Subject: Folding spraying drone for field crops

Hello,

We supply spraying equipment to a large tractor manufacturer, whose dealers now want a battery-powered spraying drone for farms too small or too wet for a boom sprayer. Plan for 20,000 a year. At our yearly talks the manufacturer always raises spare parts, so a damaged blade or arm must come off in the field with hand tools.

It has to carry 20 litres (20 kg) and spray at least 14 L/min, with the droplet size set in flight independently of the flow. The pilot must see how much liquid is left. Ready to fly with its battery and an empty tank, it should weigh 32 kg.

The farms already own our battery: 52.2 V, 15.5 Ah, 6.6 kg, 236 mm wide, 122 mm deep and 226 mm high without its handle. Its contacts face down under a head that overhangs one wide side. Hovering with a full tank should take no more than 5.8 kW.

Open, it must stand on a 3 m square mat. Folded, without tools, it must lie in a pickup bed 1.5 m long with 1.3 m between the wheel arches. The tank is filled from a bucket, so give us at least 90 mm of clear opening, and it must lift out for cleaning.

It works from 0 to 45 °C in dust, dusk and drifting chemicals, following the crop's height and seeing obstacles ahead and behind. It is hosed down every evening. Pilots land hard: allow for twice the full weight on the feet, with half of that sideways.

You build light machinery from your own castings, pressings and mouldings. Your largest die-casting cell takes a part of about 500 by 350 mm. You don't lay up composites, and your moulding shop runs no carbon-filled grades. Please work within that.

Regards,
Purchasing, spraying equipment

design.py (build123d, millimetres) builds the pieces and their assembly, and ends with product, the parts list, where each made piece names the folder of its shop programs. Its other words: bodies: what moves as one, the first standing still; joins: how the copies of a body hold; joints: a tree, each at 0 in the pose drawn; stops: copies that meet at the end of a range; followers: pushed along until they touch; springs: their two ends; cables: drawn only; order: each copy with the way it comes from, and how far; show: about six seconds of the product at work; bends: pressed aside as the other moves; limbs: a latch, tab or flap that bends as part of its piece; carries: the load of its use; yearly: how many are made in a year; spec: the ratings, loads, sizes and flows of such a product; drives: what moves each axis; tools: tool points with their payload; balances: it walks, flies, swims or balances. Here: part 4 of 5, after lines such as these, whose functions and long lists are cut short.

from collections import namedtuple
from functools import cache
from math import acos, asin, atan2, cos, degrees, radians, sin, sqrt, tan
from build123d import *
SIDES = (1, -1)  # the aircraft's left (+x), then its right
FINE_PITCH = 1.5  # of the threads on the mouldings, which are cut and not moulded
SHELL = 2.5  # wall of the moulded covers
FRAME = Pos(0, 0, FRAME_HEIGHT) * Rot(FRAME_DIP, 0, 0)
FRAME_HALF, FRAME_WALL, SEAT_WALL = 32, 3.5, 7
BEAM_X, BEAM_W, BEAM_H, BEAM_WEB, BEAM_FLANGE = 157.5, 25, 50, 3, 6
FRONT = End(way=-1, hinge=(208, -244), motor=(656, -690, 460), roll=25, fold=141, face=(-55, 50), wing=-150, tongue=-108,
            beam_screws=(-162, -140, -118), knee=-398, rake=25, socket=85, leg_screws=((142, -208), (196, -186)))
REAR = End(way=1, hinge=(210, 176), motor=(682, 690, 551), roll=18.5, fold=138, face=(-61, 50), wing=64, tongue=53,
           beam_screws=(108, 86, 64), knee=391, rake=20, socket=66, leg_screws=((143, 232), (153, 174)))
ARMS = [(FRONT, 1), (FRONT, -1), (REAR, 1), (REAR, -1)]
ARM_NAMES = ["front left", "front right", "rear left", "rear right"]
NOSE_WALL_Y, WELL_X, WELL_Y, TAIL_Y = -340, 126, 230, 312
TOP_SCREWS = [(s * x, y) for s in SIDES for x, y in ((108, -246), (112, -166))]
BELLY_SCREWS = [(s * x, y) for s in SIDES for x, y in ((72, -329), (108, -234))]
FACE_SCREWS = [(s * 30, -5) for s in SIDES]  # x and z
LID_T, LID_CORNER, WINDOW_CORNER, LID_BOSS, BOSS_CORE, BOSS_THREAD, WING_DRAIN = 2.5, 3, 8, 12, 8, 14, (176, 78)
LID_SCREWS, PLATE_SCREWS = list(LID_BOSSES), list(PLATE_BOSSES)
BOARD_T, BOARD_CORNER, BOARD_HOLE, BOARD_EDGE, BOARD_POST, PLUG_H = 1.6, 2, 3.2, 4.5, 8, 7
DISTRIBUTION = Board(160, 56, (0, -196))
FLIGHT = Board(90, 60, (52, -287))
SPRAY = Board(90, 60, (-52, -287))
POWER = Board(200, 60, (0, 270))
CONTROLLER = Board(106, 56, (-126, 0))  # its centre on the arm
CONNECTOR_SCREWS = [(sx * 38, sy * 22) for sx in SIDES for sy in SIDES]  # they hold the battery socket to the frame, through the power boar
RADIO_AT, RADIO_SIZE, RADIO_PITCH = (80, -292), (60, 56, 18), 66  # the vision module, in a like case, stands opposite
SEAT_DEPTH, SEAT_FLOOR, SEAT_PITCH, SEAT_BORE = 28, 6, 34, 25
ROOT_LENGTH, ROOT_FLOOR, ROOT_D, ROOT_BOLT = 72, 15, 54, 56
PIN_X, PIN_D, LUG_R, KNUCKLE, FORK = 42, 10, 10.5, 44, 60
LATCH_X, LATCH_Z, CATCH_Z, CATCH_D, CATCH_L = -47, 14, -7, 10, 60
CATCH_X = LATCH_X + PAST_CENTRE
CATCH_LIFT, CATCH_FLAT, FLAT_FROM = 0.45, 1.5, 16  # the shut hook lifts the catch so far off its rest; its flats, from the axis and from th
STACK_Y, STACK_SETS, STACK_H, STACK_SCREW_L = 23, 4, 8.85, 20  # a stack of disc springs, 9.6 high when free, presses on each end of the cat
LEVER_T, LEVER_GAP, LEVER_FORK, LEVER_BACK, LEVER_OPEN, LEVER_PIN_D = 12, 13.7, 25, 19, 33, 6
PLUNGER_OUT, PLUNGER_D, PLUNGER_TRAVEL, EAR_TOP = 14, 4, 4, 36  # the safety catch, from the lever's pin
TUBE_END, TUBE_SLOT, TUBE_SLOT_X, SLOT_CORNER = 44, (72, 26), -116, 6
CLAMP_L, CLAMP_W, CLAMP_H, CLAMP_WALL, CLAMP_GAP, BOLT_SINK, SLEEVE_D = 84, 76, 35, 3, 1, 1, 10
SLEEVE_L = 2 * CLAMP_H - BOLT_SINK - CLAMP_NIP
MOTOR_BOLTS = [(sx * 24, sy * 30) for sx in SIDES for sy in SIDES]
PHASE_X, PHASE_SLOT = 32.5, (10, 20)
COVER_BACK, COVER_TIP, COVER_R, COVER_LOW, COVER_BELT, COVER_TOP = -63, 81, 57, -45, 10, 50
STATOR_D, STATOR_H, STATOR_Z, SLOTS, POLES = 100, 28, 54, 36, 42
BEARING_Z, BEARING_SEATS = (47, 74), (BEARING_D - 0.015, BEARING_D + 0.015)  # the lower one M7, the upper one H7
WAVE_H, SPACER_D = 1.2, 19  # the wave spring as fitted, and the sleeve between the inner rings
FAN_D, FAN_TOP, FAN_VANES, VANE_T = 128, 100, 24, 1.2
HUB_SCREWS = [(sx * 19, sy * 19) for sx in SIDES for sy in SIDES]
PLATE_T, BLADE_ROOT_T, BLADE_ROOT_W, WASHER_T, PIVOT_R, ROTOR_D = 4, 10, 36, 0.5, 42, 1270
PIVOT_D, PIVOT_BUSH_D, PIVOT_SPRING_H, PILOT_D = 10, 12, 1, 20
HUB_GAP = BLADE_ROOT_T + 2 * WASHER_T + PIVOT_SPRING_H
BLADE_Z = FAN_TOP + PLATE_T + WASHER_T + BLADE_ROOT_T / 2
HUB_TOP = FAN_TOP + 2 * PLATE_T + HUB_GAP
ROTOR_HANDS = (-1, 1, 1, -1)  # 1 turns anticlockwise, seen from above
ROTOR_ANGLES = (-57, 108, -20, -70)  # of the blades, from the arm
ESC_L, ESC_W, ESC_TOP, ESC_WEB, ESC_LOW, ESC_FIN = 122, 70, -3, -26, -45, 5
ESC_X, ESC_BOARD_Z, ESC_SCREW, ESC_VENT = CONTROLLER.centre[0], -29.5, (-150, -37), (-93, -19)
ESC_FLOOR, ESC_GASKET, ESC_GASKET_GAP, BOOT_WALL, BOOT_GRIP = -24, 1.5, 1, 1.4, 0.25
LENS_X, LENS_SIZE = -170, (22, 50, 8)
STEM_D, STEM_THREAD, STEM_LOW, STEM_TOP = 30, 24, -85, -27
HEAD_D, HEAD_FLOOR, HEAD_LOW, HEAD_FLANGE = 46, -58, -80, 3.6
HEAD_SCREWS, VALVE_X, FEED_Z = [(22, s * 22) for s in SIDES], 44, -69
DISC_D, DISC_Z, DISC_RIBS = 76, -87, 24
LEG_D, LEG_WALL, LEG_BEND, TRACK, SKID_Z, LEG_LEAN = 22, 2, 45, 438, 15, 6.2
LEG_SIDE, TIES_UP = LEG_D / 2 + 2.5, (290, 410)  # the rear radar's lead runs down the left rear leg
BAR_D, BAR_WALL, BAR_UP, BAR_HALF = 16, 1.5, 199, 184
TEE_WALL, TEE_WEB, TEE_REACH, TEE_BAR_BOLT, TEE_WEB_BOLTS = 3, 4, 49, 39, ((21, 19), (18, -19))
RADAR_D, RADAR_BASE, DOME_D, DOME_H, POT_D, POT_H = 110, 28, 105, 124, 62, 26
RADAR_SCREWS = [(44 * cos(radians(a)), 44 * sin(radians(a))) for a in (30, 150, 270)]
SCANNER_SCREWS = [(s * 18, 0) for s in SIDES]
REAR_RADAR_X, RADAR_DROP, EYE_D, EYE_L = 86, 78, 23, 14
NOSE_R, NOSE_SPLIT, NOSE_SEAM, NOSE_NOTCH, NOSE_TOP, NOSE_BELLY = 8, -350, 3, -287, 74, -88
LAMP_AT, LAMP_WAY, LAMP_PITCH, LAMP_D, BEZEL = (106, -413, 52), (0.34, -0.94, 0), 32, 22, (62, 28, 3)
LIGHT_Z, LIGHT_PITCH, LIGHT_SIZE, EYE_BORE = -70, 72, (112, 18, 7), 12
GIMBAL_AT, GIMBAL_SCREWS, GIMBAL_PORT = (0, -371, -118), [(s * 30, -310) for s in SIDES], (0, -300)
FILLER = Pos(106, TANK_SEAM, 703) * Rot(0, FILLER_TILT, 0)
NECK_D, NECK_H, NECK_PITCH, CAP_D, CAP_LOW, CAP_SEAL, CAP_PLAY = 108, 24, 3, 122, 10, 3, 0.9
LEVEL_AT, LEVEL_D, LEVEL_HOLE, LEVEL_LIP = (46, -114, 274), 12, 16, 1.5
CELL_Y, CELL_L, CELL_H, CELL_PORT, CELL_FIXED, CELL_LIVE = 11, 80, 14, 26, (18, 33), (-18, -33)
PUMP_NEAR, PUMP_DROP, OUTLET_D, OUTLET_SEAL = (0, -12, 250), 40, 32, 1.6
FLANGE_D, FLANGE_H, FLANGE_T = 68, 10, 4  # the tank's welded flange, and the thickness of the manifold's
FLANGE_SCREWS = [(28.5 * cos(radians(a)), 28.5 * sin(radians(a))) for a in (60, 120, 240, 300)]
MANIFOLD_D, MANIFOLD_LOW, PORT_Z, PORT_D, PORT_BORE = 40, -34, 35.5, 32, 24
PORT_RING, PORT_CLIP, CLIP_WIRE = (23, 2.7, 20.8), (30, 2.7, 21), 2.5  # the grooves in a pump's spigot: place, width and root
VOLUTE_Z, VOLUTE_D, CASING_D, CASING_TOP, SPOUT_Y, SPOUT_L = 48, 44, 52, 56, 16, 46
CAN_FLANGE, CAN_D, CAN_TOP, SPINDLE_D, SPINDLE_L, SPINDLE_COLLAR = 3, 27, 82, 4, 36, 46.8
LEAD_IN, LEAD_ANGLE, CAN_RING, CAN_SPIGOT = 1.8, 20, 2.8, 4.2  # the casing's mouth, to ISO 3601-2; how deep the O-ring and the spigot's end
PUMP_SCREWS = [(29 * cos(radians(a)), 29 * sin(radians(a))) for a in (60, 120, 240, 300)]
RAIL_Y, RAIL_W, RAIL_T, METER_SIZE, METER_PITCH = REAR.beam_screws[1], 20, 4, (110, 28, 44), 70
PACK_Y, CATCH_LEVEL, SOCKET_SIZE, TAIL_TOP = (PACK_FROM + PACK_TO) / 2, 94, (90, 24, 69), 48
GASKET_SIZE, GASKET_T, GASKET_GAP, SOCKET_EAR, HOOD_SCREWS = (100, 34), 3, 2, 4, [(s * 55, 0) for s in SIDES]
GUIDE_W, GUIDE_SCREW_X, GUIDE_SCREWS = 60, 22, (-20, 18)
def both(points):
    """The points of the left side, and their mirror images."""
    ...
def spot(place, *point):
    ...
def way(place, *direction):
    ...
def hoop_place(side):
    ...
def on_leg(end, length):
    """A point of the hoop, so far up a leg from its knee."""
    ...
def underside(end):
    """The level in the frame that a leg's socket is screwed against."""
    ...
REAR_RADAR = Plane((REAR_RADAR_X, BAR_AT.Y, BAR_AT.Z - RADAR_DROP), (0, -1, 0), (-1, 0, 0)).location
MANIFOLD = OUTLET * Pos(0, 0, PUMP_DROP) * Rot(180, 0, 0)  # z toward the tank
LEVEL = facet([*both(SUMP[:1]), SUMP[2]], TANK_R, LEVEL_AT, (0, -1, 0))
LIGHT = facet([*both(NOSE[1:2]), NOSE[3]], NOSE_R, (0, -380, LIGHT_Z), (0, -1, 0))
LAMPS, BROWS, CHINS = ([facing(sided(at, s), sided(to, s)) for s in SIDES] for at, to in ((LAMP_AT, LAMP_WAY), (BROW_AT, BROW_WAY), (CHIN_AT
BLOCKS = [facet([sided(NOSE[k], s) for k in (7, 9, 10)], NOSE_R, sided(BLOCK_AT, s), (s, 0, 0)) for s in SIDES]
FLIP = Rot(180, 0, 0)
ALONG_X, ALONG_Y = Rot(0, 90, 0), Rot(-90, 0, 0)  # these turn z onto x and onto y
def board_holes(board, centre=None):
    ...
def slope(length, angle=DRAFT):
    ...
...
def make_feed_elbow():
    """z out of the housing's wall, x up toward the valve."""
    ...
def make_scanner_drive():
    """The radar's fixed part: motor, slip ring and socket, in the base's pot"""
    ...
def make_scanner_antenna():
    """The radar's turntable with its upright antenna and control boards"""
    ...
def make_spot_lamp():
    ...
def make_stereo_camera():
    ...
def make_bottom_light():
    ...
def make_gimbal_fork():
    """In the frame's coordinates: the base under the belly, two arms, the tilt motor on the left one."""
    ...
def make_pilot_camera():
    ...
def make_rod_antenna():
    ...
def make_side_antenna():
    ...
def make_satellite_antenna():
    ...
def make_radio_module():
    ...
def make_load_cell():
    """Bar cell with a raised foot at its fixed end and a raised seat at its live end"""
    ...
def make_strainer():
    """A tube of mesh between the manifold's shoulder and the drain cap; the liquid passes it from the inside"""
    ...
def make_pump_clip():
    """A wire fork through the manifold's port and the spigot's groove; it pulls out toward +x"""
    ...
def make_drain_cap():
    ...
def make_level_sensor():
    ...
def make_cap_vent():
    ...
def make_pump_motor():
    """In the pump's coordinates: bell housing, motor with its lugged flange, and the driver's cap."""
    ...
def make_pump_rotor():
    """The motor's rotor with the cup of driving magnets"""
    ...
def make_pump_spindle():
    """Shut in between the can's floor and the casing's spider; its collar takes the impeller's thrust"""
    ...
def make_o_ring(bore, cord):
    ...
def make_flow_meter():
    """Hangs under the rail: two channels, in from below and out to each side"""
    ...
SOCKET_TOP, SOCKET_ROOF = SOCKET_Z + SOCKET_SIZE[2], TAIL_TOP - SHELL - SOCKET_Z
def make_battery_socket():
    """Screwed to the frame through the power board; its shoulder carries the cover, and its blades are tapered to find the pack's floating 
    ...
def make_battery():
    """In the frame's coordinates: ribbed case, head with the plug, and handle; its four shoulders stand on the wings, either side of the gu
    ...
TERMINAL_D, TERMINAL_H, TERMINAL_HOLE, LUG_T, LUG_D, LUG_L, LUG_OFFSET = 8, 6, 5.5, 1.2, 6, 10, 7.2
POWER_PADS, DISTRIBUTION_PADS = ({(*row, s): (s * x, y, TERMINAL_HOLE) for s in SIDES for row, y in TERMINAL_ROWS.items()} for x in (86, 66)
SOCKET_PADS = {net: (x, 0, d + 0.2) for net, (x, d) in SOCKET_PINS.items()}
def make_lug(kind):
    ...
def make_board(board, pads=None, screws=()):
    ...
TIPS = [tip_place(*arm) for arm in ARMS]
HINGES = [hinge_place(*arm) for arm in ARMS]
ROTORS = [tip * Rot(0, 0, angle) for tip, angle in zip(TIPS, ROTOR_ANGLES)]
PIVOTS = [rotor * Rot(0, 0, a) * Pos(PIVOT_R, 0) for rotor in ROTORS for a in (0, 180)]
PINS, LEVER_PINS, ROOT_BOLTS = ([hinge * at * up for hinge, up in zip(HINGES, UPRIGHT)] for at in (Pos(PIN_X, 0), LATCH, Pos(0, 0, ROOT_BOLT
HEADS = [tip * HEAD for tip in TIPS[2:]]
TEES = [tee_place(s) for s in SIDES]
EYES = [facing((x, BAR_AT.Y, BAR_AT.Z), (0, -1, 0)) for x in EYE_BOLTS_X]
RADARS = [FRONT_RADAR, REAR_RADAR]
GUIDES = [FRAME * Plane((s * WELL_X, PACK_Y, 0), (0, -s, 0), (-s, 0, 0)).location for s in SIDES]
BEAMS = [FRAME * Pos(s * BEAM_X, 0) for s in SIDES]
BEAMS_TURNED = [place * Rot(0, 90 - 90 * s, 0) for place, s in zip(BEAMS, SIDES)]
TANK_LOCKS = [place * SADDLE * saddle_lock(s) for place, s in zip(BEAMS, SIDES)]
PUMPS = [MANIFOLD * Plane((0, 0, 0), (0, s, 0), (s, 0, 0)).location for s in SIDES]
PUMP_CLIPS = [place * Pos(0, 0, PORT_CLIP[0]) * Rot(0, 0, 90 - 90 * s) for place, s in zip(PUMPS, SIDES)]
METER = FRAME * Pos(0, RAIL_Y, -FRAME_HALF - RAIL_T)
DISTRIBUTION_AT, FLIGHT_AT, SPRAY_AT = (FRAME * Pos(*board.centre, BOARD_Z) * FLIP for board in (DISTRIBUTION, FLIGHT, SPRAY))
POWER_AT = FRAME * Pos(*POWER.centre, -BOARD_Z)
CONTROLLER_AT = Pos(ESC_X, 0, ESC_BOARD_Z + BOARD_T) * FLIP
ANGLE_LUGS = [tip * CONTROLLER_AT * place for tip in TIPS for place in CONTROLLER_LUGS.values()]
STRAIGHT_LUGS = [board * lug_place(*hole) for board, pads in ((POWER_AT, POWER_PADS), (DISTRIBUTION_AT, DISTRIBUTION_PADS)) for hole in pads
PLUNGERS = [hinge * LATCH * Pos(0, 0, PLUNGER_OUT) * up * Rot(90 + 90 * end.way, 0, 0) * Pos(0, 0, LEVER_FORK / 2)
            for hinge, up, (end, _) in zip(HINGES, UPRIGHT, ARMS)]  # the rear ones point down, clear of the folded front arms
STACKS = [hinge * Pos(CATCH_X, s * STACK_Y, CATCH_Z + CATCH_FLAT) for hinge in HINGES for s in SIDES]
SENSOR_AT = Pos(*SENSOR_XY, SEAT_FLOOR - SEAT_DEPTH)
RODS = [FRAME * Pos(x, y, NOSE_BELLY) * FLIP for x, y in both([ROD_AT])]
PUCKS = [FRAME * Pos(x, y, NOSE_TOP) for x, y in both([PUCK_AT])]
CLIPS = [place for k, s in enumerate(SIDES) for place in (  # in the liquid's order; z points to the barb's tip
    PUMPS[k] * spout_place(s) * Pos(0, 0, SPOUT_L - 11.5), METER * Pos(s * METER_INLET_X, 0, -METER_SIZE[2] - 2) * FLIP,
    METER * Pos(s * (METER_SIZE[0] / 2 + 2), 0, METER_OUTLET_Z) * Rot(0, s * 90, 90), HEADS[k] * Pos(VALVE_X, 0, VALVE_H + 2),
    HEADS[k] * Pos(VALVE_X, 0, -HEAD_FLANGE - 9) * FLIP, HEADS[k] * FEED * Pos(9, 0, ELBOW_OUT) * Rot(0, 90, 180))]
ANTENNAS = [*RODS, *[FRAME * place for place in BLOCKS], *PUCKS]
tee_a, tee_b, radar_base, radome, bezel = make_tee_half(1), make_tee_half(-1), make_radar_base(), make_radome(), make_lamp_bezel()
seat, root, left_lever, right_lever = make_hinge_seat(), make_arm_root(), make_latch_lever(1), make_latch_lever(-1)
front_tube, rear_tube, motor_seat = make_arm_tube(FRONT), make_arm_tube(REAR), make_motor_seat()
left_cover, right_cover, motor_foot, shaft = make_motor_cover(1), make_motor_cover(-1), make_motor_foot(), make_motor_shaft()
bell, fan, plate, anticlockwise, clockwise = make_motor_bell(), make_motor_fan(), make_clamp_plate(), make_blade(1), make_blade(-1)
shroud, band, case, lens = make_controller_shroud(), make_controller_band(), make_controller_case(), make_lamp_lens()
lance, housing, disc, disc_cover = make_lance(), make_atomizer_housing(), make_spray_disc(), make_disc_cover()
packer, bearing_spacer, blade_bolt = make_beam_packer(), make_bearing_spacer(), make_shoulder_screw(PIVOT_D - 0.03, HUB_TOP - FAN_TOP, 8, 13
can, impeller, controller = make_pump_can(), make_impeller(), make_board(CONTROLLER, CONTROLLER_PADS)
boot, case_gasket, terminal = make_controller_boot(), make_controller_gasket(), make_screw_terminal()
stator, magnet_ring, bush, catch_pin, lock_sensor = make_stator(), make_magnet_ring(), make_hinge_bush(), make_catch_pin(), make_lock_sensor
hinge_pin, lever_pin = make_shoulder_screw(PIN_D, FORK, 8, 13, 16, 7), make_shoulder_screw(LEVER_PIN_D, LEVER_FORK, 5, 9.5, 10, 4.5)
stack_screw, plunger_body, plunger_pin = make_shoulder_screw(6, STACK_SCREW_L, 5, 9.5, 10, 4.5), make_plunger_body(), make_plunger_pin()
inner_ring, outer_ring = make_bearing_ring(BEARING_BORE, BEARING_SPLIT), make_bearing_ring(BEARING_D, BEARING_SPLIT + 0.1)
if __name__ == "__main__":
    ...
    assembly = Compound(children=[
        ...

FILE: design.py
        *[place * Pos(x, y, -z) * FLIP * make_lock_nut(4) for place in TEES for (x, y), z in (
            ((0, 0), LEG_D / 2 + TEE_WALL), ((TEE_BAR_BOLT, 0), BAR_D / 2 + TEE_WALL), *[(p, TEE_WEB) for p in TEE_WEB_BOLTS])],  # Tee nut
        REAR_RADAR * Rot(0, 180, 0) * make_radar_bracket(),  # Radar bracket-1
        REAR_RADAR * Pos(0, 0, RADAR_BASE + DOME_H) * make_radar_stay(),  # Radar stay-1
        *[place * Pos(0, 0, EYE_D / 2 - 0.04) * make_button_screw(4, 30) for place in EYES],  # Hanger bolt
        *[place * FLIP * Pos(0, 0, EYE_D / 2 - 0.04) * make_lock_nut(4) for place in EYES],  # Hanger nut
        *[place * radar_base for place in RADARS],  # Radar base
        *[place * Pos(0, 0, RADAR_BASE) * radome for place in RADARS],  # Radome
        *[place * make_scanner_drive() for place in RADARS],  # Radar drive
        *[place * make_scanner_antenna() for place in RADARS],  # Radar antenna
        *[place * Pos(x, y, -POT_H) * FLIP * make_button_screw(3, 8) for place in RADARS for x, y in SCANNER_SCREWS],  # Radar drive screw
        *[place * Pos(x, y, -t) * FLIP * make_button_screw(4, 12) for place, t in zip(RADARS, (SHELL, 4)) for x, y in RADAR_SCREWS],  # Radar screw
        POWER_AT * make_board(POWER, POWER_PADS | SOCKET_PADS, CONNECTOR_SCREWS),  # Power board-1
        POWER_AT * Pos(0, 0, BOARD_T) * make_battery_socket(),  # Battery socket-1
        *[POWER_AT * Pos(x, y, BOARD_T + SOCKET_EAR) * make_button_screw(4, 12) for x, y in CONNECTOR_SCREWS],  # Connector screw
        FRAME * Pos(*POWER.centre, TAIL_TOP - SHELL - (GASKET_GAP + GASKET_T) / 2) * make_socket_gasket(),  # Socket gasket-1
        *[FRAME * Pos(*POWER.centre) * Pos(x, y, TAIL_TOP) * make_button_screw(4, 10) for x, y in HOOD_SCREWS],  # Hood screw
        DISTRIBUTION_AT * make_board(DISTRIBUTION, DISTRIBUTION_PADS),  # Distribution board-1
        FLIGHT_AT * make_board(FLIGHT),  # Flight board-1
        SPRAY_AT * make_board(SPRAY),  # Spray board-1
        *[FRAME * Pos(x, y, BOARD_T - BOARD_Z) * make_button_screw(3, 6) for x, y in board_holes(POWER)],  # Board screw
        *[FRAME * Pos(x, y, BOARD_Z - BOARD_T) * FLIP * make_button_screw(3, 6) for x, y in NOSE_POSTS],  # Board screw
        FRAME * Pos(*RADIO_AT, FRAME_HALF) * make_radio_module(),  # Radio module-1
        *[FRAME * Pos(x, y, FRAME_HALF + 3) * make_button_screw(4, 10) for x, y in RADIO_SCREWS],  # Radio screw
        FRAME * Pos(-RADIO_AT[0], RADIO_AT[1], FRAME_HALF) * make_radio_module(),  # Vision module-1
        *[FRAME * Pos(-x, y, FRAME_HALF + 3) * make_button_screw(4, 10) for x, y in RADIO_SCREWS],  # Vision screw
        FRAME * make_front_cover(),  # Front cover-1
        FRAME * make_upper_shell(),  # Upper shell-1
        FRAME * make_lower_shell(),  # Lower shell-1
        FRAME * make_rear_cover(),  # Rear cover-1
        *[FRAME * Pos(0, 0, FRAME_HALF) * turn * make_wing_lid() for turn in (Location(), Pos(0, 0, LID_T) * Rot(0, 180, 0))],  # Wing lid
        *[FRAME * Pos(x, y, FRAME_HALF + LID_T) * make_button_screw(6, 16) for x, y in both(LID_SCREWS)],  # Lid screw
        FRAME * Pos(0, 0, underside(FRONT)) * make_belly_plate(),  # Belly plate-1
        *[FRAME * Pos(x, y, underside(FRONT)) * FLIP * make_button_screw(6, 16) for x, y in both(PLATE_SCREWS)],  # Plate screw
        *[place * Pos(0, end.beam_screws[1]) * Rot(90 - 90 * end.way, 0, 0) * Pos(0, 0, BEAM_H / 2) * packer for end in (FRONT, REAR) for place in BEAMS],  # Beam packer
        *[place * Pos(0, y) * Rot(90 - 90 * end.way, 0, 0) * Pos(0, 0, FRAME_HALF + LID_T) * make_button_screw(5, 16)
          for end in (FRONT, REAR) for place in BEAMS for y in end.beam_screws],  # Packer screw
        *[FRAME * Pos(x, NOSE_WALL_Y + FRAME_WALL + slope(z + FRAME_HALF + 6), z) * ALONG_Y * make_tapping_screw(6.3, 16) for x, z in FACE_SCREWS],  # Front cover screw
        *[FRAME * Pos(x, y, FRAME_HALF + SHELL) * make_button_screw(4, 10) for x, y in TOP_SCREWS + TAIL_SCREWS],  # Top screw
        *[FRAME * Pos(x, y, -FRAME_HALF - SHELL) * FLIP * make_button_screw(4, 10) for x, y in BELLY_SCREWS],  # Belly screw
        *[FRAME * place * bezel for place in LAMPS],  # Lamp bezel
        *[FRAME * place * Pos(0, 0, BEZEL[2] - 1.5) * make_spot_lamp() for place in SPOTS],  # Spot lamp
        *[FRAME * place * make_stereo_camera() for place in BROWS + CHINS],  # Stereo camera
        FRAME * LIGHT * make_bottom_light(),  # Bottom light-1
        *[FRAME * LIGHT * Pos(s * LIGHT_PITCH / 2, 0, LIGHT_SIZE[2] - 2) * make_button_screw(4, 14) for s in SIDES],  # Light screw
        *[FRAME * LIGHT * Pos(s * LIGHT_PITCH / 2, 0, -SHELL) * FLIP * make_lock_nut(4) for s in SIDES],  # Light nut
        FRAME * make_gimbal_fork(),  # Gimbal fork-1
        FRAME * Pos(*GIMBAL_AT) * make_pilot_camera(),  # Pilot camera-1
        *[FRAME * Pos(x, y, NOSE_BELLY + SHELL) * make_button_screw(4, 10) for x, y in GIMBAL_SCREWS],  # Gimbal screw
        *[place * make_rod_antenna() for place in RODS],  # Rod antenna
        *[FRAME * place * make_side_antenna() for place in BLOCKS],  # Side antenna
        *[place * make_satellite_antenna() for place in PUCKS],  # Satellite antenna
        *[place * Pos(0, 0, -SHELL) * FLIP * make_thin_nut(8, 13, 4) for place in ANTENNAS],  # Antenna nut
        GUIDES[0] * make_battery_guide(catch=True),  # Battery catch-1
        GUIDES[1] * make_battery_guide(),  # Battery guide-1
        *[place * Pos(s * GUIDE_SCREW_X, y, 3) * make_button_screw(4, 10) for place, s in zip(GUIDES, SIDES) for y in GUIDE_SCREWS],  # Guide screw
        FRAME * make_battery(),  # Battery-1
        *[place * Pos(0, CELL_Y, BEAM_H / 2) * make_load_cell() for place in BEAMS],  # Load cell
        *[place * Pos(0, CELL_Y + y, BEAM_H / 2 + CELL_H - 5) * make_button_screw(4, 16) for place in BEAMS for y in CELL_FIXED],  # Load cell screw
        BEAMS[0] * SADDLE * make_tank_saddle(1),  # Tank saddle left-1
        BEAMS[1] * SADDLE * make_tank_saddle(-1),  # Tank saddle right-1
        *[place * make_insert(5, 8) for place in TANK_LOCKS],  # Saddle insert
        *[place * make_cap_screw(5, 20) for place in TANK_LOCKS],  # Tank lock screw
        *[place * SADDLE * Pos(x, y, 3) * make_button_screw(4, 10) for place in BEAMS for x, y in SADDLE_SCREWS],  # Saddle screw
        Location() * make_tank(),  # Tank-1
        FILLER * make_tank_cap(),  # Tank cap-1
        FILLER * Pos(0, 0, CAP_ROOF - CAP_SEAL) * make_cap_seal(),  # Cap seal-1
        FILLER * Pos(0, 0, CAP_ROOF + 3) * make_cap_vent(),  # Cap vent-1
        LEVEL * make_level_seal(),  # Level seal-1
        LEVEL * Pos(0, 0, LEVEL_LIP) * make_level_sensor(),  # Level sensor-1
        MANIFOLD * make_manifold(),  # Manifold-1
        MANIFOLD * Pos(0, 0, MANIFOLD_SEAT) * make_tank_flange(),  # Tank flange-1
        *[MANIFOLD * Pos(x, y, MANIFOLD_SEAT) * FLIP * make_insert(4, 8) for x, y in FLANGE_SCREWS],  # Flange insert
        *[MANIFOLD * Pos(x, y, MANIFOLD_SEAT - FLANGE_T) * FLIP * make_button_screw(4, 12) for x, y in FLANGE_SCREWS],  # Flange screw
        MANIFOLD * Pos(0, 0, MANIFOLD_SEAT - 0.2) * make_ring(OUTLET_D, 39, 2),  # Outlet seal-1
        MANIFOLD * make_strainer(),  # Strainer-1
        MANIFOLD * Pos(0, 0, MANIFOLD_LOW - 1.6) * make_drain_cap(),  # Drain cap-1
        MANIFOLD * Pos(0, 0, MANIFOLD_LOW - 1.8) * make_ring(32, 39, 2),  # Drain seal-1
        PUMPS[0] * make_pump_casing(1),  # Pump casing left-1
        PUMPS[1] * make_pump_casing(-1),  # Pump casing right-1
        *[place * Pos(0, 0, PORT_RING[0]) * make_o_ring(20.5, 2) for place in PUMPS],  # Port seal
        *[place * make_pump_clip() for place in PUMP_CLIPS],  # Pump clip
        *[place * Pos(0, 0, CASING_TOP - CAN_RING) * make_o_ring(40, 2) for place in PUMPS],  # Pump O-ring
        *[place * can for place in PUMPS],  # Pump can
        *[place * impeller for place in PUMPS],  # Impeller
        *[place * Pos(0, 0, MAGNET_Z[0]) * make_ring(IMPELLER_HUB, 22, MAGNET_Z[1] - MAGNET_Z[0]) for place in PUMPS],  # Impeller magnet
        *[place * make_pump_spindle() for place in PUMPS],  # Pump spindle
        *[place * make_pump_motor() for place in PUMPS],  # Pump motor
        *[place * make_pump_rotor() for place in PUMPS],  # Pump rotor
        *[place * Pos(x, y, VOLUTE_Z) * FLIP * make_button_screw(3, 16) for place in PUMPS for x, y in PUMP_SCREWS],  # Pump screw
        METER * make_flow_meter(),  # Flow meter-1
        *[METER * Pos(s * METER_PITCH / 2, 0, RAIL_T) * make_button_screw(4, 12) for s in SIDES],  # Meter screw
        *[hinge * seat for hinge in HINGES],  # Hinge seat
        *[hinge * Pos(x, y, SEAT_FLOOR - SEAT_DEPTH) * make_cap_screw(5, 14) for hinge in HINGES for x, y in oblong(SEAT_PITCH, SEAT_PITCH)],  # Seat screw
        *[hinge * Pos(CATCH_X, 0, CATCH_Z) * catch_pin for hinge in HINGES],  # Catch pin
        *[place * make_spring_stack() for place in STACKS],  # Catch spring
        *[place * Pos(0, 0, STACK_H) * stack_screw for place in STACKS],  # Catch screw
        *[hinge * SENSOR_AT * lock_sensor for hinge in HINGES],  # Lock sensor
        *[place * Pos(0, 0, FORK / 2) * hinge_pin for place in PINS],  # Hinge pin
        *[place * FLIP * Pos(0, 0, FORK / 2) * make_lock_nut(8) for place in PINS],  # Hinge nut
        *[hinge * root for hinge in HINGES],  # Arm root
        *[place * turn * Pos(0, 0, KNUCKLE / 2) * bush for place in PINS for turn in (Location(), FLIP)],  # Hinge bush
        *[hinge * LEVER * left_lever for hinge in HINGES[::2]],  # Latch lever left
        *[hinge * LEVER * right_lever for hinge in HINGES[1::2]],  # Latch lever right
        *[place * Pos(0, 0, LEVER_FORK / 2) * lever_pin for place in LEVER_PINS],  # Lever pin
        *[place * FLIP * Pos(0, 0, LEVER_FORK / 2) * make_lock_nut(5) for place in LEVER_PINS],  # Lever nut
        *[place * plunger_body for place in PLUNGERS],  # Plunger body
        *[place * plunger_pin for place in PLUNGERS],  # Plunger pin
        *[hinge * LEVER * turn * Pos(0, 0, LEVER_T / 2) * make_disc_spring(12.5, 6.2, 0.7, (LEVER_GAP - LEVER_T) / 2) for hinge in HINGES for turn in (Location(), FLIP)],  # Disc spring
        *[hinge * LEVER * LATCH_MAGNET_AT * FLIP * make_latch_magnet() for hinge in HINGES],  # Latch magnet
        *[tip * front_tube for tip in TIPS[:2]],  # Front tube
        *[tip * rear_tube for tip in TIPS[2:]],  # Rear tube
        *[place * Pos(0, 0, ROOT_D / 2) * make_cap_screw(5, 65) for place in ROOT_BOLTS],  # Root bolt
        *[place * FLIP * Pos(0, 0, ROOT_D / 2) * make_lock_nut(5) for place in ROOT_BOLTS],  # Root nut
        *[tip * turn * motor_seat for tip in TIPS for turn in (Location(), FLIP)],  # Motor seat
        *[tip * Pos(x, y, BOLT_SINK - CLAMP_H) * make_ring(6.4, SLEEVE_D, SLEEVE_L) for tip in TIPS for x, y in MOTOR_BOLTS],  # Bolt sleeve
        *[tip * Pos(x, y, BOLT_SINK - CLAMP_H - 1.6) * make_ring(6.4, 18, 1.6) for tip in TIPS for x, y in MOTOR_BOLTS],  # Motor washer
        *[tip * Pos(x, y, BOLT_SINK - CLAMP_H - 1.6) * FLIP * make_cap_screw(6, 80) for tip in TIPS for x, y in MOTOR_BOLTS],  # Motor bolt
        *[tip * left_cover for tip in TIPS],  # Motor cover left
        *[tip * right_cover for tip in TIPS],  # Motor cover right
        *[tip * hole.place * Pos(0, 0, SHELL) * make_tapping_screw(2.9, 9.5) for tip in TIPS for hole in MOTOR_SEAT_HOLES],  # Cover screw
        *[tip * motor_foot for tip in TIPS],  # Motor foot
        *[tip * Pos(0, 0, STATOR_Z) * stator for tip in TIPS],  # Stator
        *[tip * Pos(0, 0, z) * outer_ring for tip in TIPS for z in BEARING_Z],  # Bearing outer ring
        *[rotor * Pos(0, 0, z) * inner_ring for rotor in ROTORS for z in BEARING_Z],  # Bearing inner ring
        *[rotor * Pos(0, 0, FOOT_SHOULDERS[0]) * bearing_spacer for rotor in ROTORS],  # Bearing spacer
        *[tip * Pos(0, 0, FOOT_SHOULDERS[1]) * make_ring(26.4, 31.6, WAVE_H) for tip in TIPS],  # Wave spring
        *[rotor * shaft for rotor in ROTORS],  # Motor shaft
        *[rotor * Pos(0, 0, BEARING_Z[0] - 1.6) * make_ring(6.4, 18, 1.6) for rotor in ROTORS],  # Shaft washer
        *[rotor * Pos(0, 0, BEARING_Z[0] - 1.6) * FLIP * make_cap_screw(6, 12) for rotor in ROTORS],  # Shaft screw
        *[rotor * bell for rotor in ROTORS],  # Motor bell
        *[rotor * magnet_ring for rotor in ROTORS],  # Magnet ring
        *[rotor * fan for rotor in ROTORS],  # Motor fan
        *[rotor * Pos(0, 0, z) * plate for rotor in ROTORS for z in (FAN_TOP, HUB_TOP - PLATE_T)],  # Clamp plate
        *[rotor * Pos(x, y, FAN_TOP + PLATE_T) * make_ring(5.3, 10, HUB_GAP) for rotor in ROTORS for x, y in HUB_SCREWS],  # Hub spacer
        *[rotor * Pos(x, y, HUB_TOP) * make_button_screw(5, 30) for rotor in ROTORS for x, y in HUB_SCREWS],  # Hub screw
        *[place * Pos(0, 0, BLADE_Z) * anticlockwise for k, place in enumerate(PIVOTS) if ROTOR_HANDS[k // 2] > 0],  # Blade CCW
        *[place * Pos(0, 0, BLADE_Z) * clockwise for k, place in enumerate(PIVOTS) if ROTOR_HANDS[k // 2] < 0],  # Blade CW
        *[place * Pos(0, 0, BLADE_Z - BLADE_ROOT_T / 2) * make_ring(PIVOT_D + 0.03, PIVOT_BUSH_D, BLADE_ROOT_T) for place in PIVOTS],  # Blade bush
        *[place * Pos(0, 0, BLADE_Z + z) * make_ring(PIVOT_D + 0.2, 34, WASHER_T) for place in PIVOTS for z in (-BLADE_ROOT_T / 2 - WASHER_T, BLADE_ROOT_T / 2)],  # Blade washer
        *[place * Pos(0, 0, HUB_TOP - PLATE_T - PIVOT_SPRING_H) * make_disc_spring(20, 10.2, 0.8, PIVOT_SPRING_H) for place in PIVOTS],  # Blade spring
        *[place * Pos(0, 0, HUB_TOP) * blade_bolt for place in PIVOTS],  # Blade bolt
        *[place * Pos(0, 0, FAN_TOP) * FLIP * make_lock_nut(8) for place in PIVOTS],  # Blade nut
        *[tip * shroud for tip in TIPS],  # Controller shroud
        *[tip * Pos(ESC_X, 0) * band for tip in TIPS],  # Controller band
        *[tip * Pos(TUBE_SLOT_X, 0) * boot for tip in TIPS],  # Controller boot
        *[tip * Pos(ESC_X, 0, ESC_WEB - (ESC_GASKET + ESC_GASKET_GAP) / 2) * case_gasket for tip in TIPS],  # Controller gasket
        *[tip * Pos(x, y, BAND_FOOT + 3.5) * make_tapping_screw(2.9, 13) for tip in TIPS for x, y in BAND_SCREWS],  # Band screw
        *[tip * case for tip in TIPS],  # Controller case
        *[tip * place * make_button_screw(3, 8) for tip in TIPS for place in ESC_SCREW_PLACES],  # Case screw
        *[tip * Pos(x, y, SINK_Z) * make_gap_pad() for tip in TIPS for x, y in SINKS],  # Gap pad
        *[tip * CONTROLLER_AT * controller for tip in TIPS],  # Controller board
        *[tip * Pos(x, y, ESC_BOARD_Z + BOARD_T) * make_button_screw(3, 6) for tip in TIPS for x, y in board_holes(CONTROLLER)],  # Controller screw
        *[place * terminal for place in ANGLE_LUGS + STRAIGHT_LUGS],  # Screw terminal
        *[place * make_lug("angle") for place in ANGLE_LUGS],  # Angle lug
        *[place * make_lug("straight") for place in STRAIGHT_LUGS],  # Straight lug
        *[place * Pos(0, 0, LUG_T) * make_button_screw(4, 6) for place in ANGLE_LUGS + STRAIGHT_LUGS],  # Terminal screw
        *[tip * Pos(LENS_X, 0, ESC_LOW) * lens for tip in TIPS[:2]],  # Red lens
        *[tip * Pos(LENS_X, 0, ESC_LOW) * lens for tip in TIPS[2:]],  # Green lens
        *[tip * lance for tip in TIPS[2:]],  # Lance
        *[tip * Pos(0, 0, CLAMP_WALL - CLAMP_H) * make_thin_nut(STEM_THREAD, 30, 5) for tip in TIPS[2:]],  # Lance nut
        *[head * housing for head in HEADS],  # Atomizer housing
        *[head * Pos(x, y, -HEAD_FLANGE) * FLIP * make_tapping_screw(2.9, 9.5) for head in HEADS for x, y in HEAD_SCREWS],  # Housing screw
        *[head * Pos(0, 0, HEAD_FLOOR) * make_atomizer_motor() for head in HEADS],  # Atomizer motor
        *[head * make_atomizer_rotor() for head in HEADS],  # Atomizer rotor
        *[head * Pos(x, y, HEAD_FLOOR - 3) * FLIP * make_button_screw(3, 6) for head in HEADS for x, y in ATOMIZER_SCREWS],  # Atomizer screw
        *[head * Pos(0, 0, DISC_Z) * disc for head in HEADS],  # Spray disc
        *[head * Pos(0, 0, DISC_Z + 3.4) * disc_cover for head in HEADS],  # Disc cover
        *[head * Pos(0, 0, DISC_Z) * make_cone_nut() for head in HEADS],  # Cone nut
        *[head * Pos(VALVE_X, 0) * make_valve() for head in HEADS],  # Valve
        *[head * Pos(VALVE_X, 0, -HEAD_FLANGE) * FLIP * make_thin_nut(VALVE_STUD, 18, 6) for head in HEADS],  # Valve nut
        *[head * FEED * make_feed_elbow() for head in HEADS],  # Feed elbow
        *[place * make_hose_clip() for place in CLIPS],  # Hose clip
        *[tip * Pos(0, 0, COVER_LOW) * make_blanking_plug() for tip in TIPS[:2]],  # Blanking plug
        FRAME * DECK_PORT.place * make_grommet(DECK_PORT.d, DECK_PORT.depth),  # Deck grommet-1
        FRAME * TAIL_HOLE.place * make_grommet(TAIL_HOLE.d, TAIL_HOLE.depth),  # Tail grommet-1
        *[FRAME * hole.place * make_grommet(hole.d, hole.depth) for hole in HOSE_HOLES],  # Hose grommet
        *[place * CELL_HOLE.place * make_grommet(CELL_HOLE.d, CELL_HOLE.depth) for place in BEAMS_TURNED],  # Beam grommet
        *[hinge * Pos(0, 0, SEAT_FLOOR - SEAT_DEPTH) * make_grommet(SEAT_BORE, SEAT_FLOOR + SEAT_WALL + 1) for hinge in HINGES],  # Fold cable sleeve
        *[tip * Pos(PHASE_X, 0, CLAMP_H) * make_phase_grommet() for tip in TIPS],  # Phase grommet
        *[hoop_place(1) * Plane(on_leg(REAR, up), (0, 0, 1), on_leg(REAR, 1) - on_leg(REAR, 0)).location * make_cable_tie() for up in TIES_UP],  # Cable tie
    ])


# ---------------------------------------------------------------- product

CAST, NYLON, BLEND, WET = "aluminium A380", "PA6-GF30", "PC-ABS", "PP-GF30"
FRAME_PAINT, BLACK, GRAPHITE, GREY = "#26292d paint", "#1d1f22 plastic", "#3d4146 plastic", "#8f979b paint"


def made(material, finish, *names):
    return {name: {"folder": name.lower().replace(" ", "_"), "material": material, "finish": finish} for name in names}


def standard(size, *names, finish="blackened steel"):
    return {name: {"bought": size, "material": "stainless steel 304", "finish": finish} for name in names}


def unit(name, material, finish, grams, *threads):
    return {"bought": name, "material": material, "finish": finish, "grams": grams, **({"threads": list(threads)} if threads else {})}


def thread(male, d, pitch, z0, z1, at=Location()):
    return {"male": male, "d": d, "pitch": pitch, "from": spot(at, 0, 0, z0), "to": spot(at, 0, 0, z1)}


MOTOR_SET = "frameless brushless outrunner motor 100 x 28, 36 slots, 42 poles, 59 rpm/V, 52 V 4600 W"
RADAR_UNIT = "rotating phased array radar core 12 V 12 W, with motor, encoder and slip ring"
GIMBAL_UNIT = "pilot camera with coaxial video lead, on a one-axis gimbal servo, 12 V 3 W"
PUMP_UNIT = "brushless pump motor 52 V 120 W IP67, with driver and magnet cup"
ATOMIZER_UNIT = "brushless atomizer motor 52 V 280 W IP67, with driver"

PLUNGER_UNIT = "mini index plunger M8x1, pin 4, travel 4, with rest position"
PIECES = {
    **made(CAST, FRAME_PAINT, "Rear frame", "Front frame", "Front socket left", "Front socket right", "Rear socket left", "Rear socket right",
           "Hinge seat", "Arm root", "Motor foot", "Motor bell", "Controller case"),
    **made("aluminium 7075-T6", "black anodised aluminium", "Latch lever left", "Latch lever right"),
    **made("stainless steel 420", "stainless steel", "Catch pin"),
    **made(CAST, "#4b5055 paint", "Radar base"),
    **made("aluminium 6063-T6", "black anodised aluminium", "Side beam", "Meter rail", "Beam packer"),
    **made("aluminium 6061-T6", FRAME_PAINT, "Landing hoop", "Crossbar"),
    **made("aluminium 6061-T6", "black anodised aluminium", "Clamp plate", "Wing lid", "Belly plate"),
    **made("aluminium 6061-T6", "aluminium", "Bearing spacer"),
    **made("stainless steel 303", "stainless steel", "Motor shaft"),
    **made(NYLON, BLACK, "Arm holder left", "Arm holder right", "Tee half A", "Tee half B", "Radar bracket",
           "Radar stay", "Tank saddle left", "Tank saddle right", "Motor seat", "Motor fan"),
    **made(NYLON, "#2b3036 plastic", "Blade CCW", "Blade CW"),
    **made(NYLON, GRAPHITE, "Motor cover left", "Motor cover right", "Controller shroud", "Controller band"),
    **made(NYLON, "#2f3338 plastic", "Lance"),
    **made("PA6", BLACK, "Battery guide", "Battery catch", "Lamp bezel"),
    **made(BLEND, GREY, "Front cover", "Upper shell", "Lower shell", "Rear cover"),
    **made("ASA", "#9ba4a9 plastic", "Radome"),
    **made(WET, BLACK, "Manifold", "Pump casing left", "Pump casing right", "Pump can", "Atomizer housing"),
    **made("PPS-GF40", BLACK, "Impeller"),
    **made(WET, "#6b7075 plastic", "Spray disc", "Disc cover"),
    **made("HDPE", "#e6e5dc plastic", "Tank", "Tank flange"),
    **made("PP", GRAPHITE, "Tank cap"),
    **made("rubber EPDM", "black rubber", "Foot", "Controller boot"),
    **made("foam", "black rubber", "Cap seal", "Socket gasket", "Controller gasket"),  # closed-cell EPDM
    **made("FR4", "green plastic", "Power board", "Distribution board", "Flight board", "Spray board", "Controller board"),
    "Red lens": {"folder": "lamp_lens", "material": "PC", "finish": "#f0303a plastic"},
    "Green lens": {"folder": "lamp_lens", "material": "PC", "finish": "#18d868 plastic"},
    **standard("ISO7380 M3x6", "Board screw", "Controller screw", "Atomizer screw"),
    **standard("ISO7380 M3x8", "Radar drive screw", "Case screw", finish="stainless steel"),
    **standard("ISO7380 M3x16", "Pump screw"),
    **standard("ISO7380 M4x6", "Terminal screw", finish="stainless steel"),
    **standard("ISO7380 M4x10", "Radio screw", "Vision screw", "Top screw", "Belly screw", "Gimbal screw", "Saddle screw", "Holder screw", "Guide screw", "Hood screw"),
    **standard("ISO7380 M4x12", "Radar screw", "Meter screw", "Flange screw", "Connector screw"),
    **standard("ISO7380 M4x14", "Tee web bolt", "Light screw", finish="stainless steel"),
    **standard("ISO7380 M4x16", "Load cell screw"),
    **standard("ISO7380 M4x30", "Tee bar bolt", "Hanger bolt"),
    **standard("ISO7380 M4x35", "Foot bolt", "Tee leg bolt"),
    **standard("ISO7380 M5x14", "Beam screw"),
    **standard("ISO7380 M5x16", "Packer screw"),
    **standard("ISO7380 M5x18", "Rail screw"),
    **standard("ISO7380 M5x30", "Hub screw", finish="stainless steel"),
    **standard("ISO7380 M5x40", "Leg bolt"),
    **standard("ISO4762 M5x65", "Root bolt"),
    **standard("ISO7380 M6x16", "Lid screw", "Plate screw"),
    **standard("ISO4762 M5x14", "Seat screw"),
    **standard("ISO4762 M5x20", "Tank lock screw"),
    **standard("ISO4762 M6x12", "Shaft screw"),  # with threadlocker; it turns with all that it clamps, and carries no torque
    **standard("ISO4762 M6x20", "Socket screw"),
    **standard("ISO4762 M6x80", "Motor bolt"),
    **standard("TAPPING 2.9x13", "Band screw"),
    **standard("TAPPING 2.9x9.5", "Cover screw", "Housing screw"),
    **standard("TAPPING 6.3x16", "Front cover screw"),
    **standard("ISO10511 M4", "Foot nut", "Tee nut", "Hanger nut", "Light nut"),
    **standard("ISO10511 M5", "Leg nut", "Root nut"),
    **standard("ISO10511 M5", "Lever nut", finish="stainless steel"),
    **standard("ISO10511 M8", "Hinge nut", "Blade nut"),
    **standard("ISO4035 M8", "Antenna nut"),
    **standard("ISO4035 M12", "Valve nut"),
    "Catch screw": unit("shoulder screw 6 x 20, M5, ISO 7379, 12.9, zinc flake", "alloy steel 12.9", "zinc steel", 8, thread(True, 5, 0.8, -STACK_SCREW_L, -STACK_SCREW_L - 9.5)),
    "Catch spring": unit("disc spring stack DIN 2093 A, 12.5 x 6.2 x 0.7, four sets of three nested discs, 1980 N", "stainless spring steel 301", "stainless steel", 6.1),
    "Plunger body": unit(PLUNGER_UNIT, "stainless steel 303", "blackened steel", 3, thread(True, 8, 1, 0, -PLUNGER_NOSE)),
    "Plunger pin": unit(PLUNGER_UNIT, "hardened steel pin with a PA6 knob", BLACK, 3),
    "Holder pad": unit("push-in stem bumper 10 x 7, 80 Shore A, for a 4 mm hole", "rubber EPDM", "black rubber", 0.8),
    "Latch magnet": {"bought": "MAGNET 4x2"},
    "Bearing outer ring": {"bought": "BEARING 6002"},  # sealed, C3 clearance
    "Bearing inner ring": {"bought": "BEARING 6002"},
    "Pump O-ring": {"bought": "ORING 40x2", "material": "rubber FKM"},
    "Hinge pin": unit("shoulder screw 10 x 60, M8, ISO 7379, A2", "stainless steel 304", "stainless steel", 51, thread(True, 8, 1.25, -FORK, -FORK - 13)),
    "Lever pin": unit("shoulder screw 6 x 25, M5, ISO 7379, 12.9, zinc flake", "alloy steel 12.9", "zinc steel", 10, thread(True, 5, 0.8, -LEVER_FORK, -LEVER_FORK - 9.5)),
    "Disc spring": unit("disc spring DIN 2093 A, 12.5 x 6.2 x 0.7, 660 N", "stainless spring steel 301", "stainless steel", 0.51),
    "Hinge bush": unit("flanged composite bush 10 x 12 x 12, flange 18", "bronze with PTFE lining", "bronze", 4),
    **dict.fromkeys(("Shaft washer", "Motor washer"), unit("large washer ISO7093 M6, 18 x 1.6, A2", "stainless steel 304", "stainless steel", 3)),
    "Bolt sleeve": unit(f"aluminium spacer 6.4 x 10 x {SLEEVE_L:g}", "aluminium 6061-T6", "aluminium", 8.6),
    "Wave spring": unit("wave spring washer for a 32 mm bearing seat, 31.6 x 26.4 x 0.4, 50 N", "spring steel", "blackened steel", 0.7),
    "Blade bolt": unit("shoulder screw 10 x 20, M8, ISO 7379, 12.9, zinc flake", "alloy steel 12.9", "zinc steel", 26.6, thread(True, 8, 1.25, FAN_TOP - HUB_TOP, FAN_TOP - HUB_TOP - 13)),
    "Blade bush": unit("wrapped composite bush 10 x 12 x 10", "bronze with PTFE lining", "bronze", 2.6),
    "Blade spring": unit("stainless disc spring 20 x 10.2 x 0.8 to DIN 2093 B", "stainless spring steel 301", "stainless steel", 1.5),  # 1.35 high when free
    "Blade washer": unit("composite thrust washer 10.2 x 34 x 0.5", "stainless steel with PTFE lining", "stainless steel", 2.4),
    "Hub spacer": unit("aluminium spacer 5.3 x 10 x 12", "aluminium 6061-T6", "black anodised aluminium", 2),
    "Lance nut": unit("panel nut M24 x 1.5", NYLON, BLACK, 2, thread(False, STEM_THREAD, FINE_PITCH, 0, 5)),
    "Cone nut": unit("spinner nut M4", "aluminium 6061-T6", "aluminium", 8, thread(False, 4, 0.7, 0, -9)),
    "Outlet seal": unit("flat sealing washer 32 x 39 x 2", "rubber FKM", "black rubber", 1.5),
    "Drain seal": unit("flat sealing washer 32 x 39 x 2", "rubber FKM", "black rubber", 1.5),
    "Port seal": {"bought": "ORING 20.5x2", "material": "rubber FKM"},
    "Pump clip": unit("wire fork clip 2.5 for a 24 mm sprayer coupling", "stainless spring steel 301", "stainless steel", 4),
    "Flange insert": {"bought": "INSERT M4x8"},
    "Saddle insert": {"bought": "INSERT M5x8"},
    "Front tube": unit("carbon fibre tube 45 x 41, 663 long, cut to drawing", "carbon fibre composite", "#22262b plastic", 275),
    "Rear tube": unit("carbon fibre tube 45 x 41, 729 long, cut to drawing", "carbon fibre composite", "#22262b plastic", 305),
    "Stator": unit(MOTOR_SET, "electrical steel and copper", "copper", 900),
    "Magnet ring": unit(MOTOR_SET, "steel and NdFeB magnets", "#4a5058 paint", 255),
    "Lock sensor": unit("Hall sensor 3.3 V, potted, with lead", "PBT-GF30", BLACK, 0.6),
    "Radar drive": unit(RADAR_UNIT, "aluminium", BLACK, 150, *[thread(False, 3, 0.5, 3 - POT_H, 10 - POT_H, Pos(*p)) for p in SCANNER_SCREWS]),
    "Radar antenna": unit(RADAR_UNIT, "FR4", "green plastic", 170),
    "Gimbal fork": unit(GIMBAL_UNIT, "PC-ABS", "#2b2e32 plastic", 130, *[thread(False, 4, 0.7, NOSE_BELLY, NOSE_BELLY - 10, Pos(*p)) for p in GIMBAL_SCREWS]),
    "Pilot camera": unit(GIMBAL_UNIT, "PC-ABS", "#6d747a plastic", 45),
    "Stereo camera": unit("sealed camera module 0.6 W with 12 mm barrel, video and power on one coaxial lead", "glass", BLACK, 5),
    "Spot lamp": unit("LED spot lamp 12 V 3 W, 22 mm", "aluminium", "chrome", 8),
    "Bottom light": unit("sealed LED light bar 12 V 4 W", "PC", "#6d747a plastic", 16),
    "Rod antenna": unit("rod antenna 2.4 and 5.8 GHz, M8 stud", "TPU", BLACK, 10, thread(True, 8, 1.25, 0, -9)),
    "Side antenna": unit("patch antenna 2.4 and 5.8 GHz, M8 stud", "ASA", "#3a3f42 plastic", 40, thread(True, 8, 1.25, 0, -8)),
    "Satellite antenna": unit("RTK satellite antenna, M8 stud", "ASA", "#9ba4a9 plastic", 28, thread(True, 8, 1.25, 0, -9)),
    "Radio module": unit("video and command radio link with RTK receiver, Ethernet and UART, 12 V 8 W", "aluminium", "aluminium", 95),
    "Vision module": unit("stereo vision and video encoder module, five coaxial camera inputs with power, Ethernet and CAN, 12 V 6 W", "aluminium", "aluminium", 95),
    "Battery": unit("lithium battery pack 14S 52.2 V 15.5 Ah, with protection, fuse, thermistor and power switch", "PC-ABS V0", "#2a2d31 plastic", 6600),
    "Battery socket": unit("blade battery connector 60 V 300 A with two data contacts, flange mount", "PBT-GF30 V0", BLACK, 150,
                           *[thread(False, 4, 0.7, SOCKET_ROOF, SOCKET_ROOF - 9, Pos(*p)) for p in HOOD_SCREWS]),
    "Load cell": unit("bar load cell 30 kg", "aluminium", "aluminium", 28, *[thread(False, 4, 0.7, 0, CELL_H, Pos(0, y)) for y in CELL_LIVE]),
    "Level sensor": unit("push-in liquid level sensor 3.3 V, 80 mm probe", "PP", BLACK, 13),
    "Cap vent": unit("push-in tank vent valve 8 mm", "PP", BLACK, 2),
    "Drain cap": unit("ribbed screw cap M40 x 1.5", "PP", BLACK, 9, thread(False, MANIFOLD_D, FINE_PITCH, 0, 10)),
    "Strainer": unit("line strainer screen 31 x 62, 50 mesh", "PP", BLACK, 8),
    "Flow meter": unit("two-channel electromagnetic flow meter 12 V, 12 L/min", "PP-GF30", BLACK, 230, *[thread(False, 4, 0.7, 0, -10, Pos(s * METER_PITCH / 2, 0)) for s in SIDES]),
    "Pump motor": unit(PUMP_UNIT, "aluminium", "#1f2226 paint", 260, *[thread(False, 3, 0.5, 0, 7, Pos(x, y, CASING_TOP + CAN_FLANGE)) for x, y in PUMP_SCREWS]),
    "Pump rotor": unit(PUMP_UNIT, "steel and NdFeB magnets", "steel", 120),
    "Impeller magnet": unit("ring magnet 22 x 10 x 12, four poles, encapsulated", "NdFeB magnet", BLACK, 24),
    "Pump spindle": unit("ceramic pump spindle 4 x 36 with thrust collar", "ceramic", "white plastic", 2),
    "Atomizer motor": unit(ATOMIZER_UNIT, "aluminium", FRAME_PAINT, 150, *[thread(False, 3, 0.5, 0, 3.9, Pos(*p)) for p in ATOMIZER_SCREWS]),
    "Atomizer rotor": unit(ATOMIZER_UNIT, "stainless steel 304", "stainless steel", 90, thread(True, 4, 0.7, DISC_Z + 0.3, DISC_Z - 7)),
    "Valve": unit("solenoid valve 12 V 4 W, normally closed, 6 mm bore", "PPS-GF40", BLACK, 60, thread(True, VALVE_STUD, 1.75, 0, -HEAD_FLANGE - 8)),
    "Blanking plug": unit("blind grommet for a 32 mm hole", "rubber EPDM", "black rubber", 5),
    "Deck grommet": unit("sleeve grommet for a 24 mm hole", "rubber EPDM", "black rubber", 1),
    "Tail grommet": unit("sleeve grommet for a 14 mm hole", "rubber EPDM", "black rubber", 0.5),
    "Hose grommet": unit("sleeve grommet for a 22 mm hole", "rubber EPDM", "black rubber", 1.5),
    "Beam grommet": unit("sleeve grommet for a 14 mm hole", "rubber EPDM", "black rubber", 0.5),
    "Fold cable sleeve": unit("sleeve grommet for a 25 mm hole", "rubber EPDM", "black rubber", 1.5),
    "Phase grommet": unit("oblong grommet 12 x 22", "rubber EPDM", "black rubber", 0.5),
    "Gap pad": unit("self-adhesive thermal gap pad 9 x 36 x 1.5, 5 W/mK", "silicone rubber", "grey rubber", 1.4),
    "Screw terminal": unit("solder-in board terminal M4, 8 x 6, 100 A", "brass C360", "tin", 2.2, thread(False, 4, 0.7, 0, -TERMINAL_H)),
    "Angle lug": unit("narrow tubular cable lug M4, 6 to 10 mm2, 90 deg, with shrink sleeve", "copper", "tin", 1.8),
    "Straight lug": unit("narrow tubular cable lug M4, 6 to 10 mm2, with shrink sleeve", "copper", "tin", 1.8),
    "Level seal": unit("tank grommet 12 x 16, for a 2.5 mm wall", "rubber FKM", "black rubber", 1.4),
    "Hose clip": unit("spring band hose clip 11 x 6", "stainless spring steel 301", "blackened steel", 1.2) | {"flexible": True},
    "Cable tie": unit("cable tie 4.8 x 120", "PA6", BLACK, 1),
    "Feed elbow": unit("push-in hose elbow 8 mm", "acetal (POM)", BLACK, 7),
}
PIECES["Tank"]["threads"] = [thread(True, NECK_D, NECK_PITCH, CAP_LOW - 2, NECK_H, FILLER)]  # these two are moulded
PIECES["Tank cap"]["threads"] = [thread(False, NECK_D, NECK_PITCH, CAP_LOW + 1, CAP_ROOF)]


def of(name, k=0, count=1):
    """The k-th set of count copies of a piece."""
    return [f"{name}-{k * count + n + 1}" for n in range(count)]


def one(name, k=0):
    return f"{name}-{k + 1}"


def sets(k, counts):
    return [copy for name, count in counts.items() for copy in of(name, k, count)]


HANDS = ("left", "right")
TUBES = of("Front tube", 0, 2) + of("Rear tube", 0, 2)
LENSES = of("Red lens", 0, 2) + of("Green lens", 0, 2)
LEVERS = [one(f"Latch lever {HANDS[k % 2]}", k // 2) for k in range(4)]
RESTS = [one(f"Arm holder {hand}") for hand in HANDS]
SADDLES = [one(f"Tank saddle {hand}") for hand in HANDS]
BLADES = of("Blade CW", 0, 2) + of("Blade CCW", 0, 4) + of("Blade CW", 1, 2)
BLADE_NAMES = [f"{name} blade {n}" for name in ARM_NAMES for n in (1, 2)]
ON_ARM = {"Arm root": 1, "Hinge bush": 2, "Lever pin": 1, "Lever nut": 1, "Disc spring": 2, "Root bolt": 1, "Root nut": 1, "Motor seat": 2, "Motor bolt": 4,
          "Bolt sleeve": 4, "Motor washer": 4, "Wave spring": 1, "Plunger body": 1,
          "Motor cover left": 1, "Motor cover right": 1, "Cover screw": 2, "Motor foot": 1, "Phase grommet": 1, "Stator": 1, "Bearing outer ring": 2, "Controller shroud": 1,
          "Controller boot": 1, "Controller gasket": 1, "Screw terminal": 5, "Terminal screw": 5, "Angle lug": 5,
          "Controller band": 1, "Band screw": 4, "Controller case": 1, "Case screw": 2, "Gap pad": 2, "Controller board": 1, "Controller screw": 4}
ON_LANCE = {"Lance": 1, "Lance nut": 1, "Atomizer housing": 1, "Housing screw": 2, "Atomizer motor": 1, "Atomizer screw": 2, "Valve": 1, "Valve nut": 1, "Feed elbow": 1}
ON_ROTOR = {"Motor shaft": 1, "Bearing inner ring": 2, "Shaft washer": 1, "Shaft screw": 1, "Motor bell": 1, "Magnet ring": 1, "Motor fan": 1, "Clamp plate": 2,
            "Hub spacer": 4, "Hub screw": 4, "Bearing spacer": 1, "Blade washer": 4, "Blade spring": 2, "Blade bolt": 2, "Blade nut": 2}
FRAME_TERMINALS, FRAME_TERMINAL_SCREWS = ([of(name, 0, 36)[n:n + 8] for n in (20, 28)] for name in ("Screw terminal", "Terminal screw"))  # power board, distribution board
STOWED_BLADES = (208, 152, 125, 235)  # where the folded blades point, from the arm


def stowed(k):
    """What is done before arm k folds: the plunger pulled, the lever opened, both blades folded one way and turned back along the arm."""
    name = ARM_NAMES[k]
    turn = (STOWED_BLADES[k] - 90 - ROTOR_ANGLES[k] + 180) % 360 - 180
    return {f"{name} plunger": PLUNGER_TRAVEL, f"{name} latch": LEVER_OPEN, f"{name} blade 1": 90, f"{name} blade 2": -90, f"{name} rotor": turn * ROTOR_HANDS[k]}


def axis(name, on, place, direction=(0, 0, 1), **more):
    return {"name": name, "type": "hinge", "on": on, "moves": name, "at": place.position, "axis": way(place, *direction), **more}


def put(copies, place=Location(), direction=(0, 0, 1), travel=40):
    return {"put": [copies] if isinstance(copies, str) else copies, "from": way(place, *direction), "travel": travel}


def group(name, first, *steps):
    return {"group": name, "steps": [{"put": [first] if isinstance(first, str) else first}, *steps]}


UP, DOWN = (0, 0, 1), (0, 0, -1)
bodies, joints, stops, drives, followers, springs = {"frame": ["Rear frame-1"]}, [], [], [], [], []
joins = [["Battery socket-1", "Power board-1", "solder"], ["Cap vent-1", "Tank cap-1", "snap"], ["Level seal-1", "Tank-1", "snap"],
         ["Level sensor-1", "Level seal-1", "snap"], ["Radar stay-1", "Radome-2", "glue"],
         ["Tank flange-1", "Tank-1", "weld"], *[[copy, "Tank flange-1", "press"] for copy in of("Flange insert", 0, 4)],
         *[[copy, board, "solder"] for board, copies in zip(("Power board-1", "Distribution board-1"), FRAME_TERMINALS) for copy in copies],
         ["Deck grommet-1", "Front frame-1", "press"], ["Tail grommet-1", "Rear frame-1", "press"],
         *[[one("Spot lamp", k), one("Lamp bezel", k // 2), "glue"] for k in range(4)],
         *[[copy, "Front cover-1", "glue"] for copy in of("Lamp bezel", 0, 2) + of("Stereo camera", 0, 4)]]

for k, name in enumerate(ARM_NAMES):
    arm, latch, rotor, catch, plunger = (f"{name} {body}" for body in ("arm", "latch", "rotor", "catch", "plunger"))
    safety = [one("Plunger pin", k), one("Plunger body", k)]
    bodies |= {arm: [TUBES[k], LENSES[k], *sets(k, ON_ARM), *(sets(k - 2, ON_LANCE) + of("Hose clip", k - 2, 6)[3:] if k > 1 else of("Blanking plug", k))], latch: [LEVERS[k], one("Latch magnet", k)],
               rotor: sets(k, ON_ROTOR), catch: of("Catch pin", k), plunger: of("Plunger pin", k)}
    first = stowed(k) | stowed((k + 2) % 4) | ({f"{ARM_NAMES[k - 2]} arm": FRONT.fold} if k > 1 else {})  # the front arms fold first
    joints += [axis(arm, "frame", HINGES[k] * Pos(PIN_X, 0), (0, 1, 0), range=[0, ARMS[k][0].fold], after=first, holds_by=[LEVERS[k], one("Catch pin", k)]),
               axis(latch, arm, HINGES[k] * LATCH, (0, -1, 0), range=[0, LEVER_OPEN], after={plunger: PLUNGER_TRAVEL}, holds_by=[one("Disc spring", 2 * k), LEVERS[k]]),
               axis(plunger, arm, PLUNGERS[k], type="slide", range=[0, PLUNGER_TRAVEL], holds_by=safety),
               axis(catch, "frame", HINGES[k] * Pos(CATCH_X, 0, CATCH_Z), type="slide", range=[-CATCH_LIFT, 0.2]),
               axis(rotor, arm, TIPS[k] * Pos(0, 0, STATOR_Z + STATOR_H / 2), (0, 0, ROTOR_HANDS[k]))]
    stops += [{"joint": arm, "at": 0, "between": [one("Arm root", k), one("Hinge seat", k)]}, {"joint": arm, "at": ARMS[k][0].fold, "between": [TUBES[k], RESTS[k % 2]]},
              {"joint": latch, "at": 0, "between": [LEVERS[k], TUBES[k]]}, {"joint": latch, "at": LEVER_OPEN, "between": [LEVERS[k], one("Arm root", k)]},
              {"joint": catch, "at": -CATCH_LIFT, "between": [one("Catch pin", k), one("Hinge seat", k)]}, *[{"joint": plunger, "at": at, "between": safety} for at in (0, PLUNGER_TRAVEL)]]
    followers += [{"joint": catch, "between": [one("Catch pin", k), LEVERS[k]], "toward": -1}]
    springs += [{"copy": one("Catch spring", n), "from": [catch, STACKS[n].position], "to": ["frame", spot(STACKS[n], 0, 0, STACK_H)]} for n in (2 * k, 2 * k + 1)]
    drives += [{"joint": rotor, "by": [one("Stator", k), one("Magnet ring", k)], "rated": 10, "peak": 16, "speed": 3080 * 6}]
    joins += [[TUBES[k], one("Arm root", k), "glue"], [one("Lock sensor", k), one("Hinge seat", k), "glue"],
              [one("Stator", k), one("Motor foot", k), "glue"], [one("Magnet ring", k), one("Motor bell", k), "glue"],
              [one("Motor shaft", k), one("Motor bell", k), "press"], [LENSES[k], one("Controller case", k), "glue"],
              *[[copy, RESTS[k % 2], "glue"] for copy in of("Holder pad", k, 2)],
              [one("Latch magnet", k), LEVERS[k], "glue"], [one("Gap pad", 2 * k), one("Controller case", k), "glue"], [one("Gap pad", 2 * k + 1), one("Controller case", k), "glue"],
              [one("Shaft screw", k), one("Motor shaft", k), "glue"],
              [one("Phase grommet", k), one("Motor foot", k), "press"], [one("Fold cable sleeve", k), "Rear frame-1" if k > 1 else "Front frame-1", "press"],
              *[[copy, one("Arm root", k), "press"] for copy in of("Hinge bush", k, 2)],
              [one("Bearing outer ring", 2 * k), one("Motor foot", k), "press"],
              *[[copy, one("Motor shaft", k), "press"] for copy in of("Bearing inner ring", k, 2)],
              *[[copy, TUBES[k], "clamp"] for copy in of("Motor seat", k, 2) + of("Controller band", k)],
              [one("Controller boot", k), one("Controller shroud", k), "press"], *[[copy, one("Controller board", k), "solder"] for copy in of("Screw terminal", k, 5)]]
for k, name in enumerate(BLADE_NAMES):
    bodies[name] = [BLADES[k], one("Blade bush", k)]
    joins += [[one("Blade bush", k), BLADES[k], "press"]]
    joints += [axis(name, f"{ARM_NAMES[k // 2]} rotor", PIVOTS[k] * Pos(0, 0, BLADE_Z), range=[-90, 90], holds_by=[one("Blade washer", 2 * k), BLADES[k]])]
for k, hand in enumerate(HANDS):
    atomizer, pump, radar = f"{hand} atomizer", f"{hand} pump", ("front radar", "rear radar")[k]
    bodies |= {atomizer: sets(k, dict.fromkeys(("Atomizer rotor", "Spray disc", "Disc cover", "Cone nut"), 1)),
               pump: sets(k, dict.fromkeys(("Pump rotor", "Impeller", "Impeller magnet"), 1)), radar: of("Radar antenna", k)}
    joints += [axis(atomizer, f"rear {hand} arm", HEADS[k] * Pos(0, 0, HEAD_FLOOR), DOWN), axis(pump, "frame", PUMPS[k] * Pos(0, 0, CAN_TOP), (0, 0, -SIDES[k])),
               axis(radar, "frame", RADARS[k] * Pos(0, 0, 10))]
    drives += [{"joint": atomizer, "by": [one("Atomizer motor", k), one("Atomizer rotor", k)], "rated": 0.22, "peak": 0.4, "speed": 10000 * 6},
               {"joint": pump, "by": [one("Pump motor", k), one("Pump rotor", k)], "rated": 0.1, "peak": 0.2, "speed": 9000 * 6},
               {"joint": radar, "by": [one("Radar drive", k), one("Radar antenna", k)], "rated": 0.03, "peak": 0.08, "speed": 900 * 6}]
    joins += [[one("Radome", k), one("Radar base", k), "glue"], [one("Disc cover", k), one("Spray disc", k), "weld"],
              [one("Feed elbow", k), one("Atomizer housing", k), "snap"],
              *[[clip, barb, "clamp"] for clip, barb in zip(of("Hose clip", k, 6), (one(f"Pump casing {hand}"), *2 * ["Flow meter-1"], *2 * of("Valve", k), one("Feed elbow", k)))],
              [one("Impeller magnet", k), one("Impeller", k), "glue"],
              [one("Impeller magnet", k), one("Pump rotor", k), "magnet"],  # they pull through the can without touching, and slip if the impeller jams
              [one("Hose grommet", k), "Rear frame-1", "press"], [one("Beam grommet", k), one("Side beam", k), "press"], [one("Cable tie", k), "Landing hoop-1", "tie"],
              ["Tank-1", SADDLES[k], "rests"], [one("Saddle insert", k), SADDLES[k], "press"], [one("Pump clip", k), one(f"Pump casing {hand}"), "clamp"]]
bodies |= {"camera tilt": ["Pilot camera-1"], "tank cap": ["Tank cap-1", "Cap seal-1", "Cap vent-1"], "battery": ["Battery-1"]}
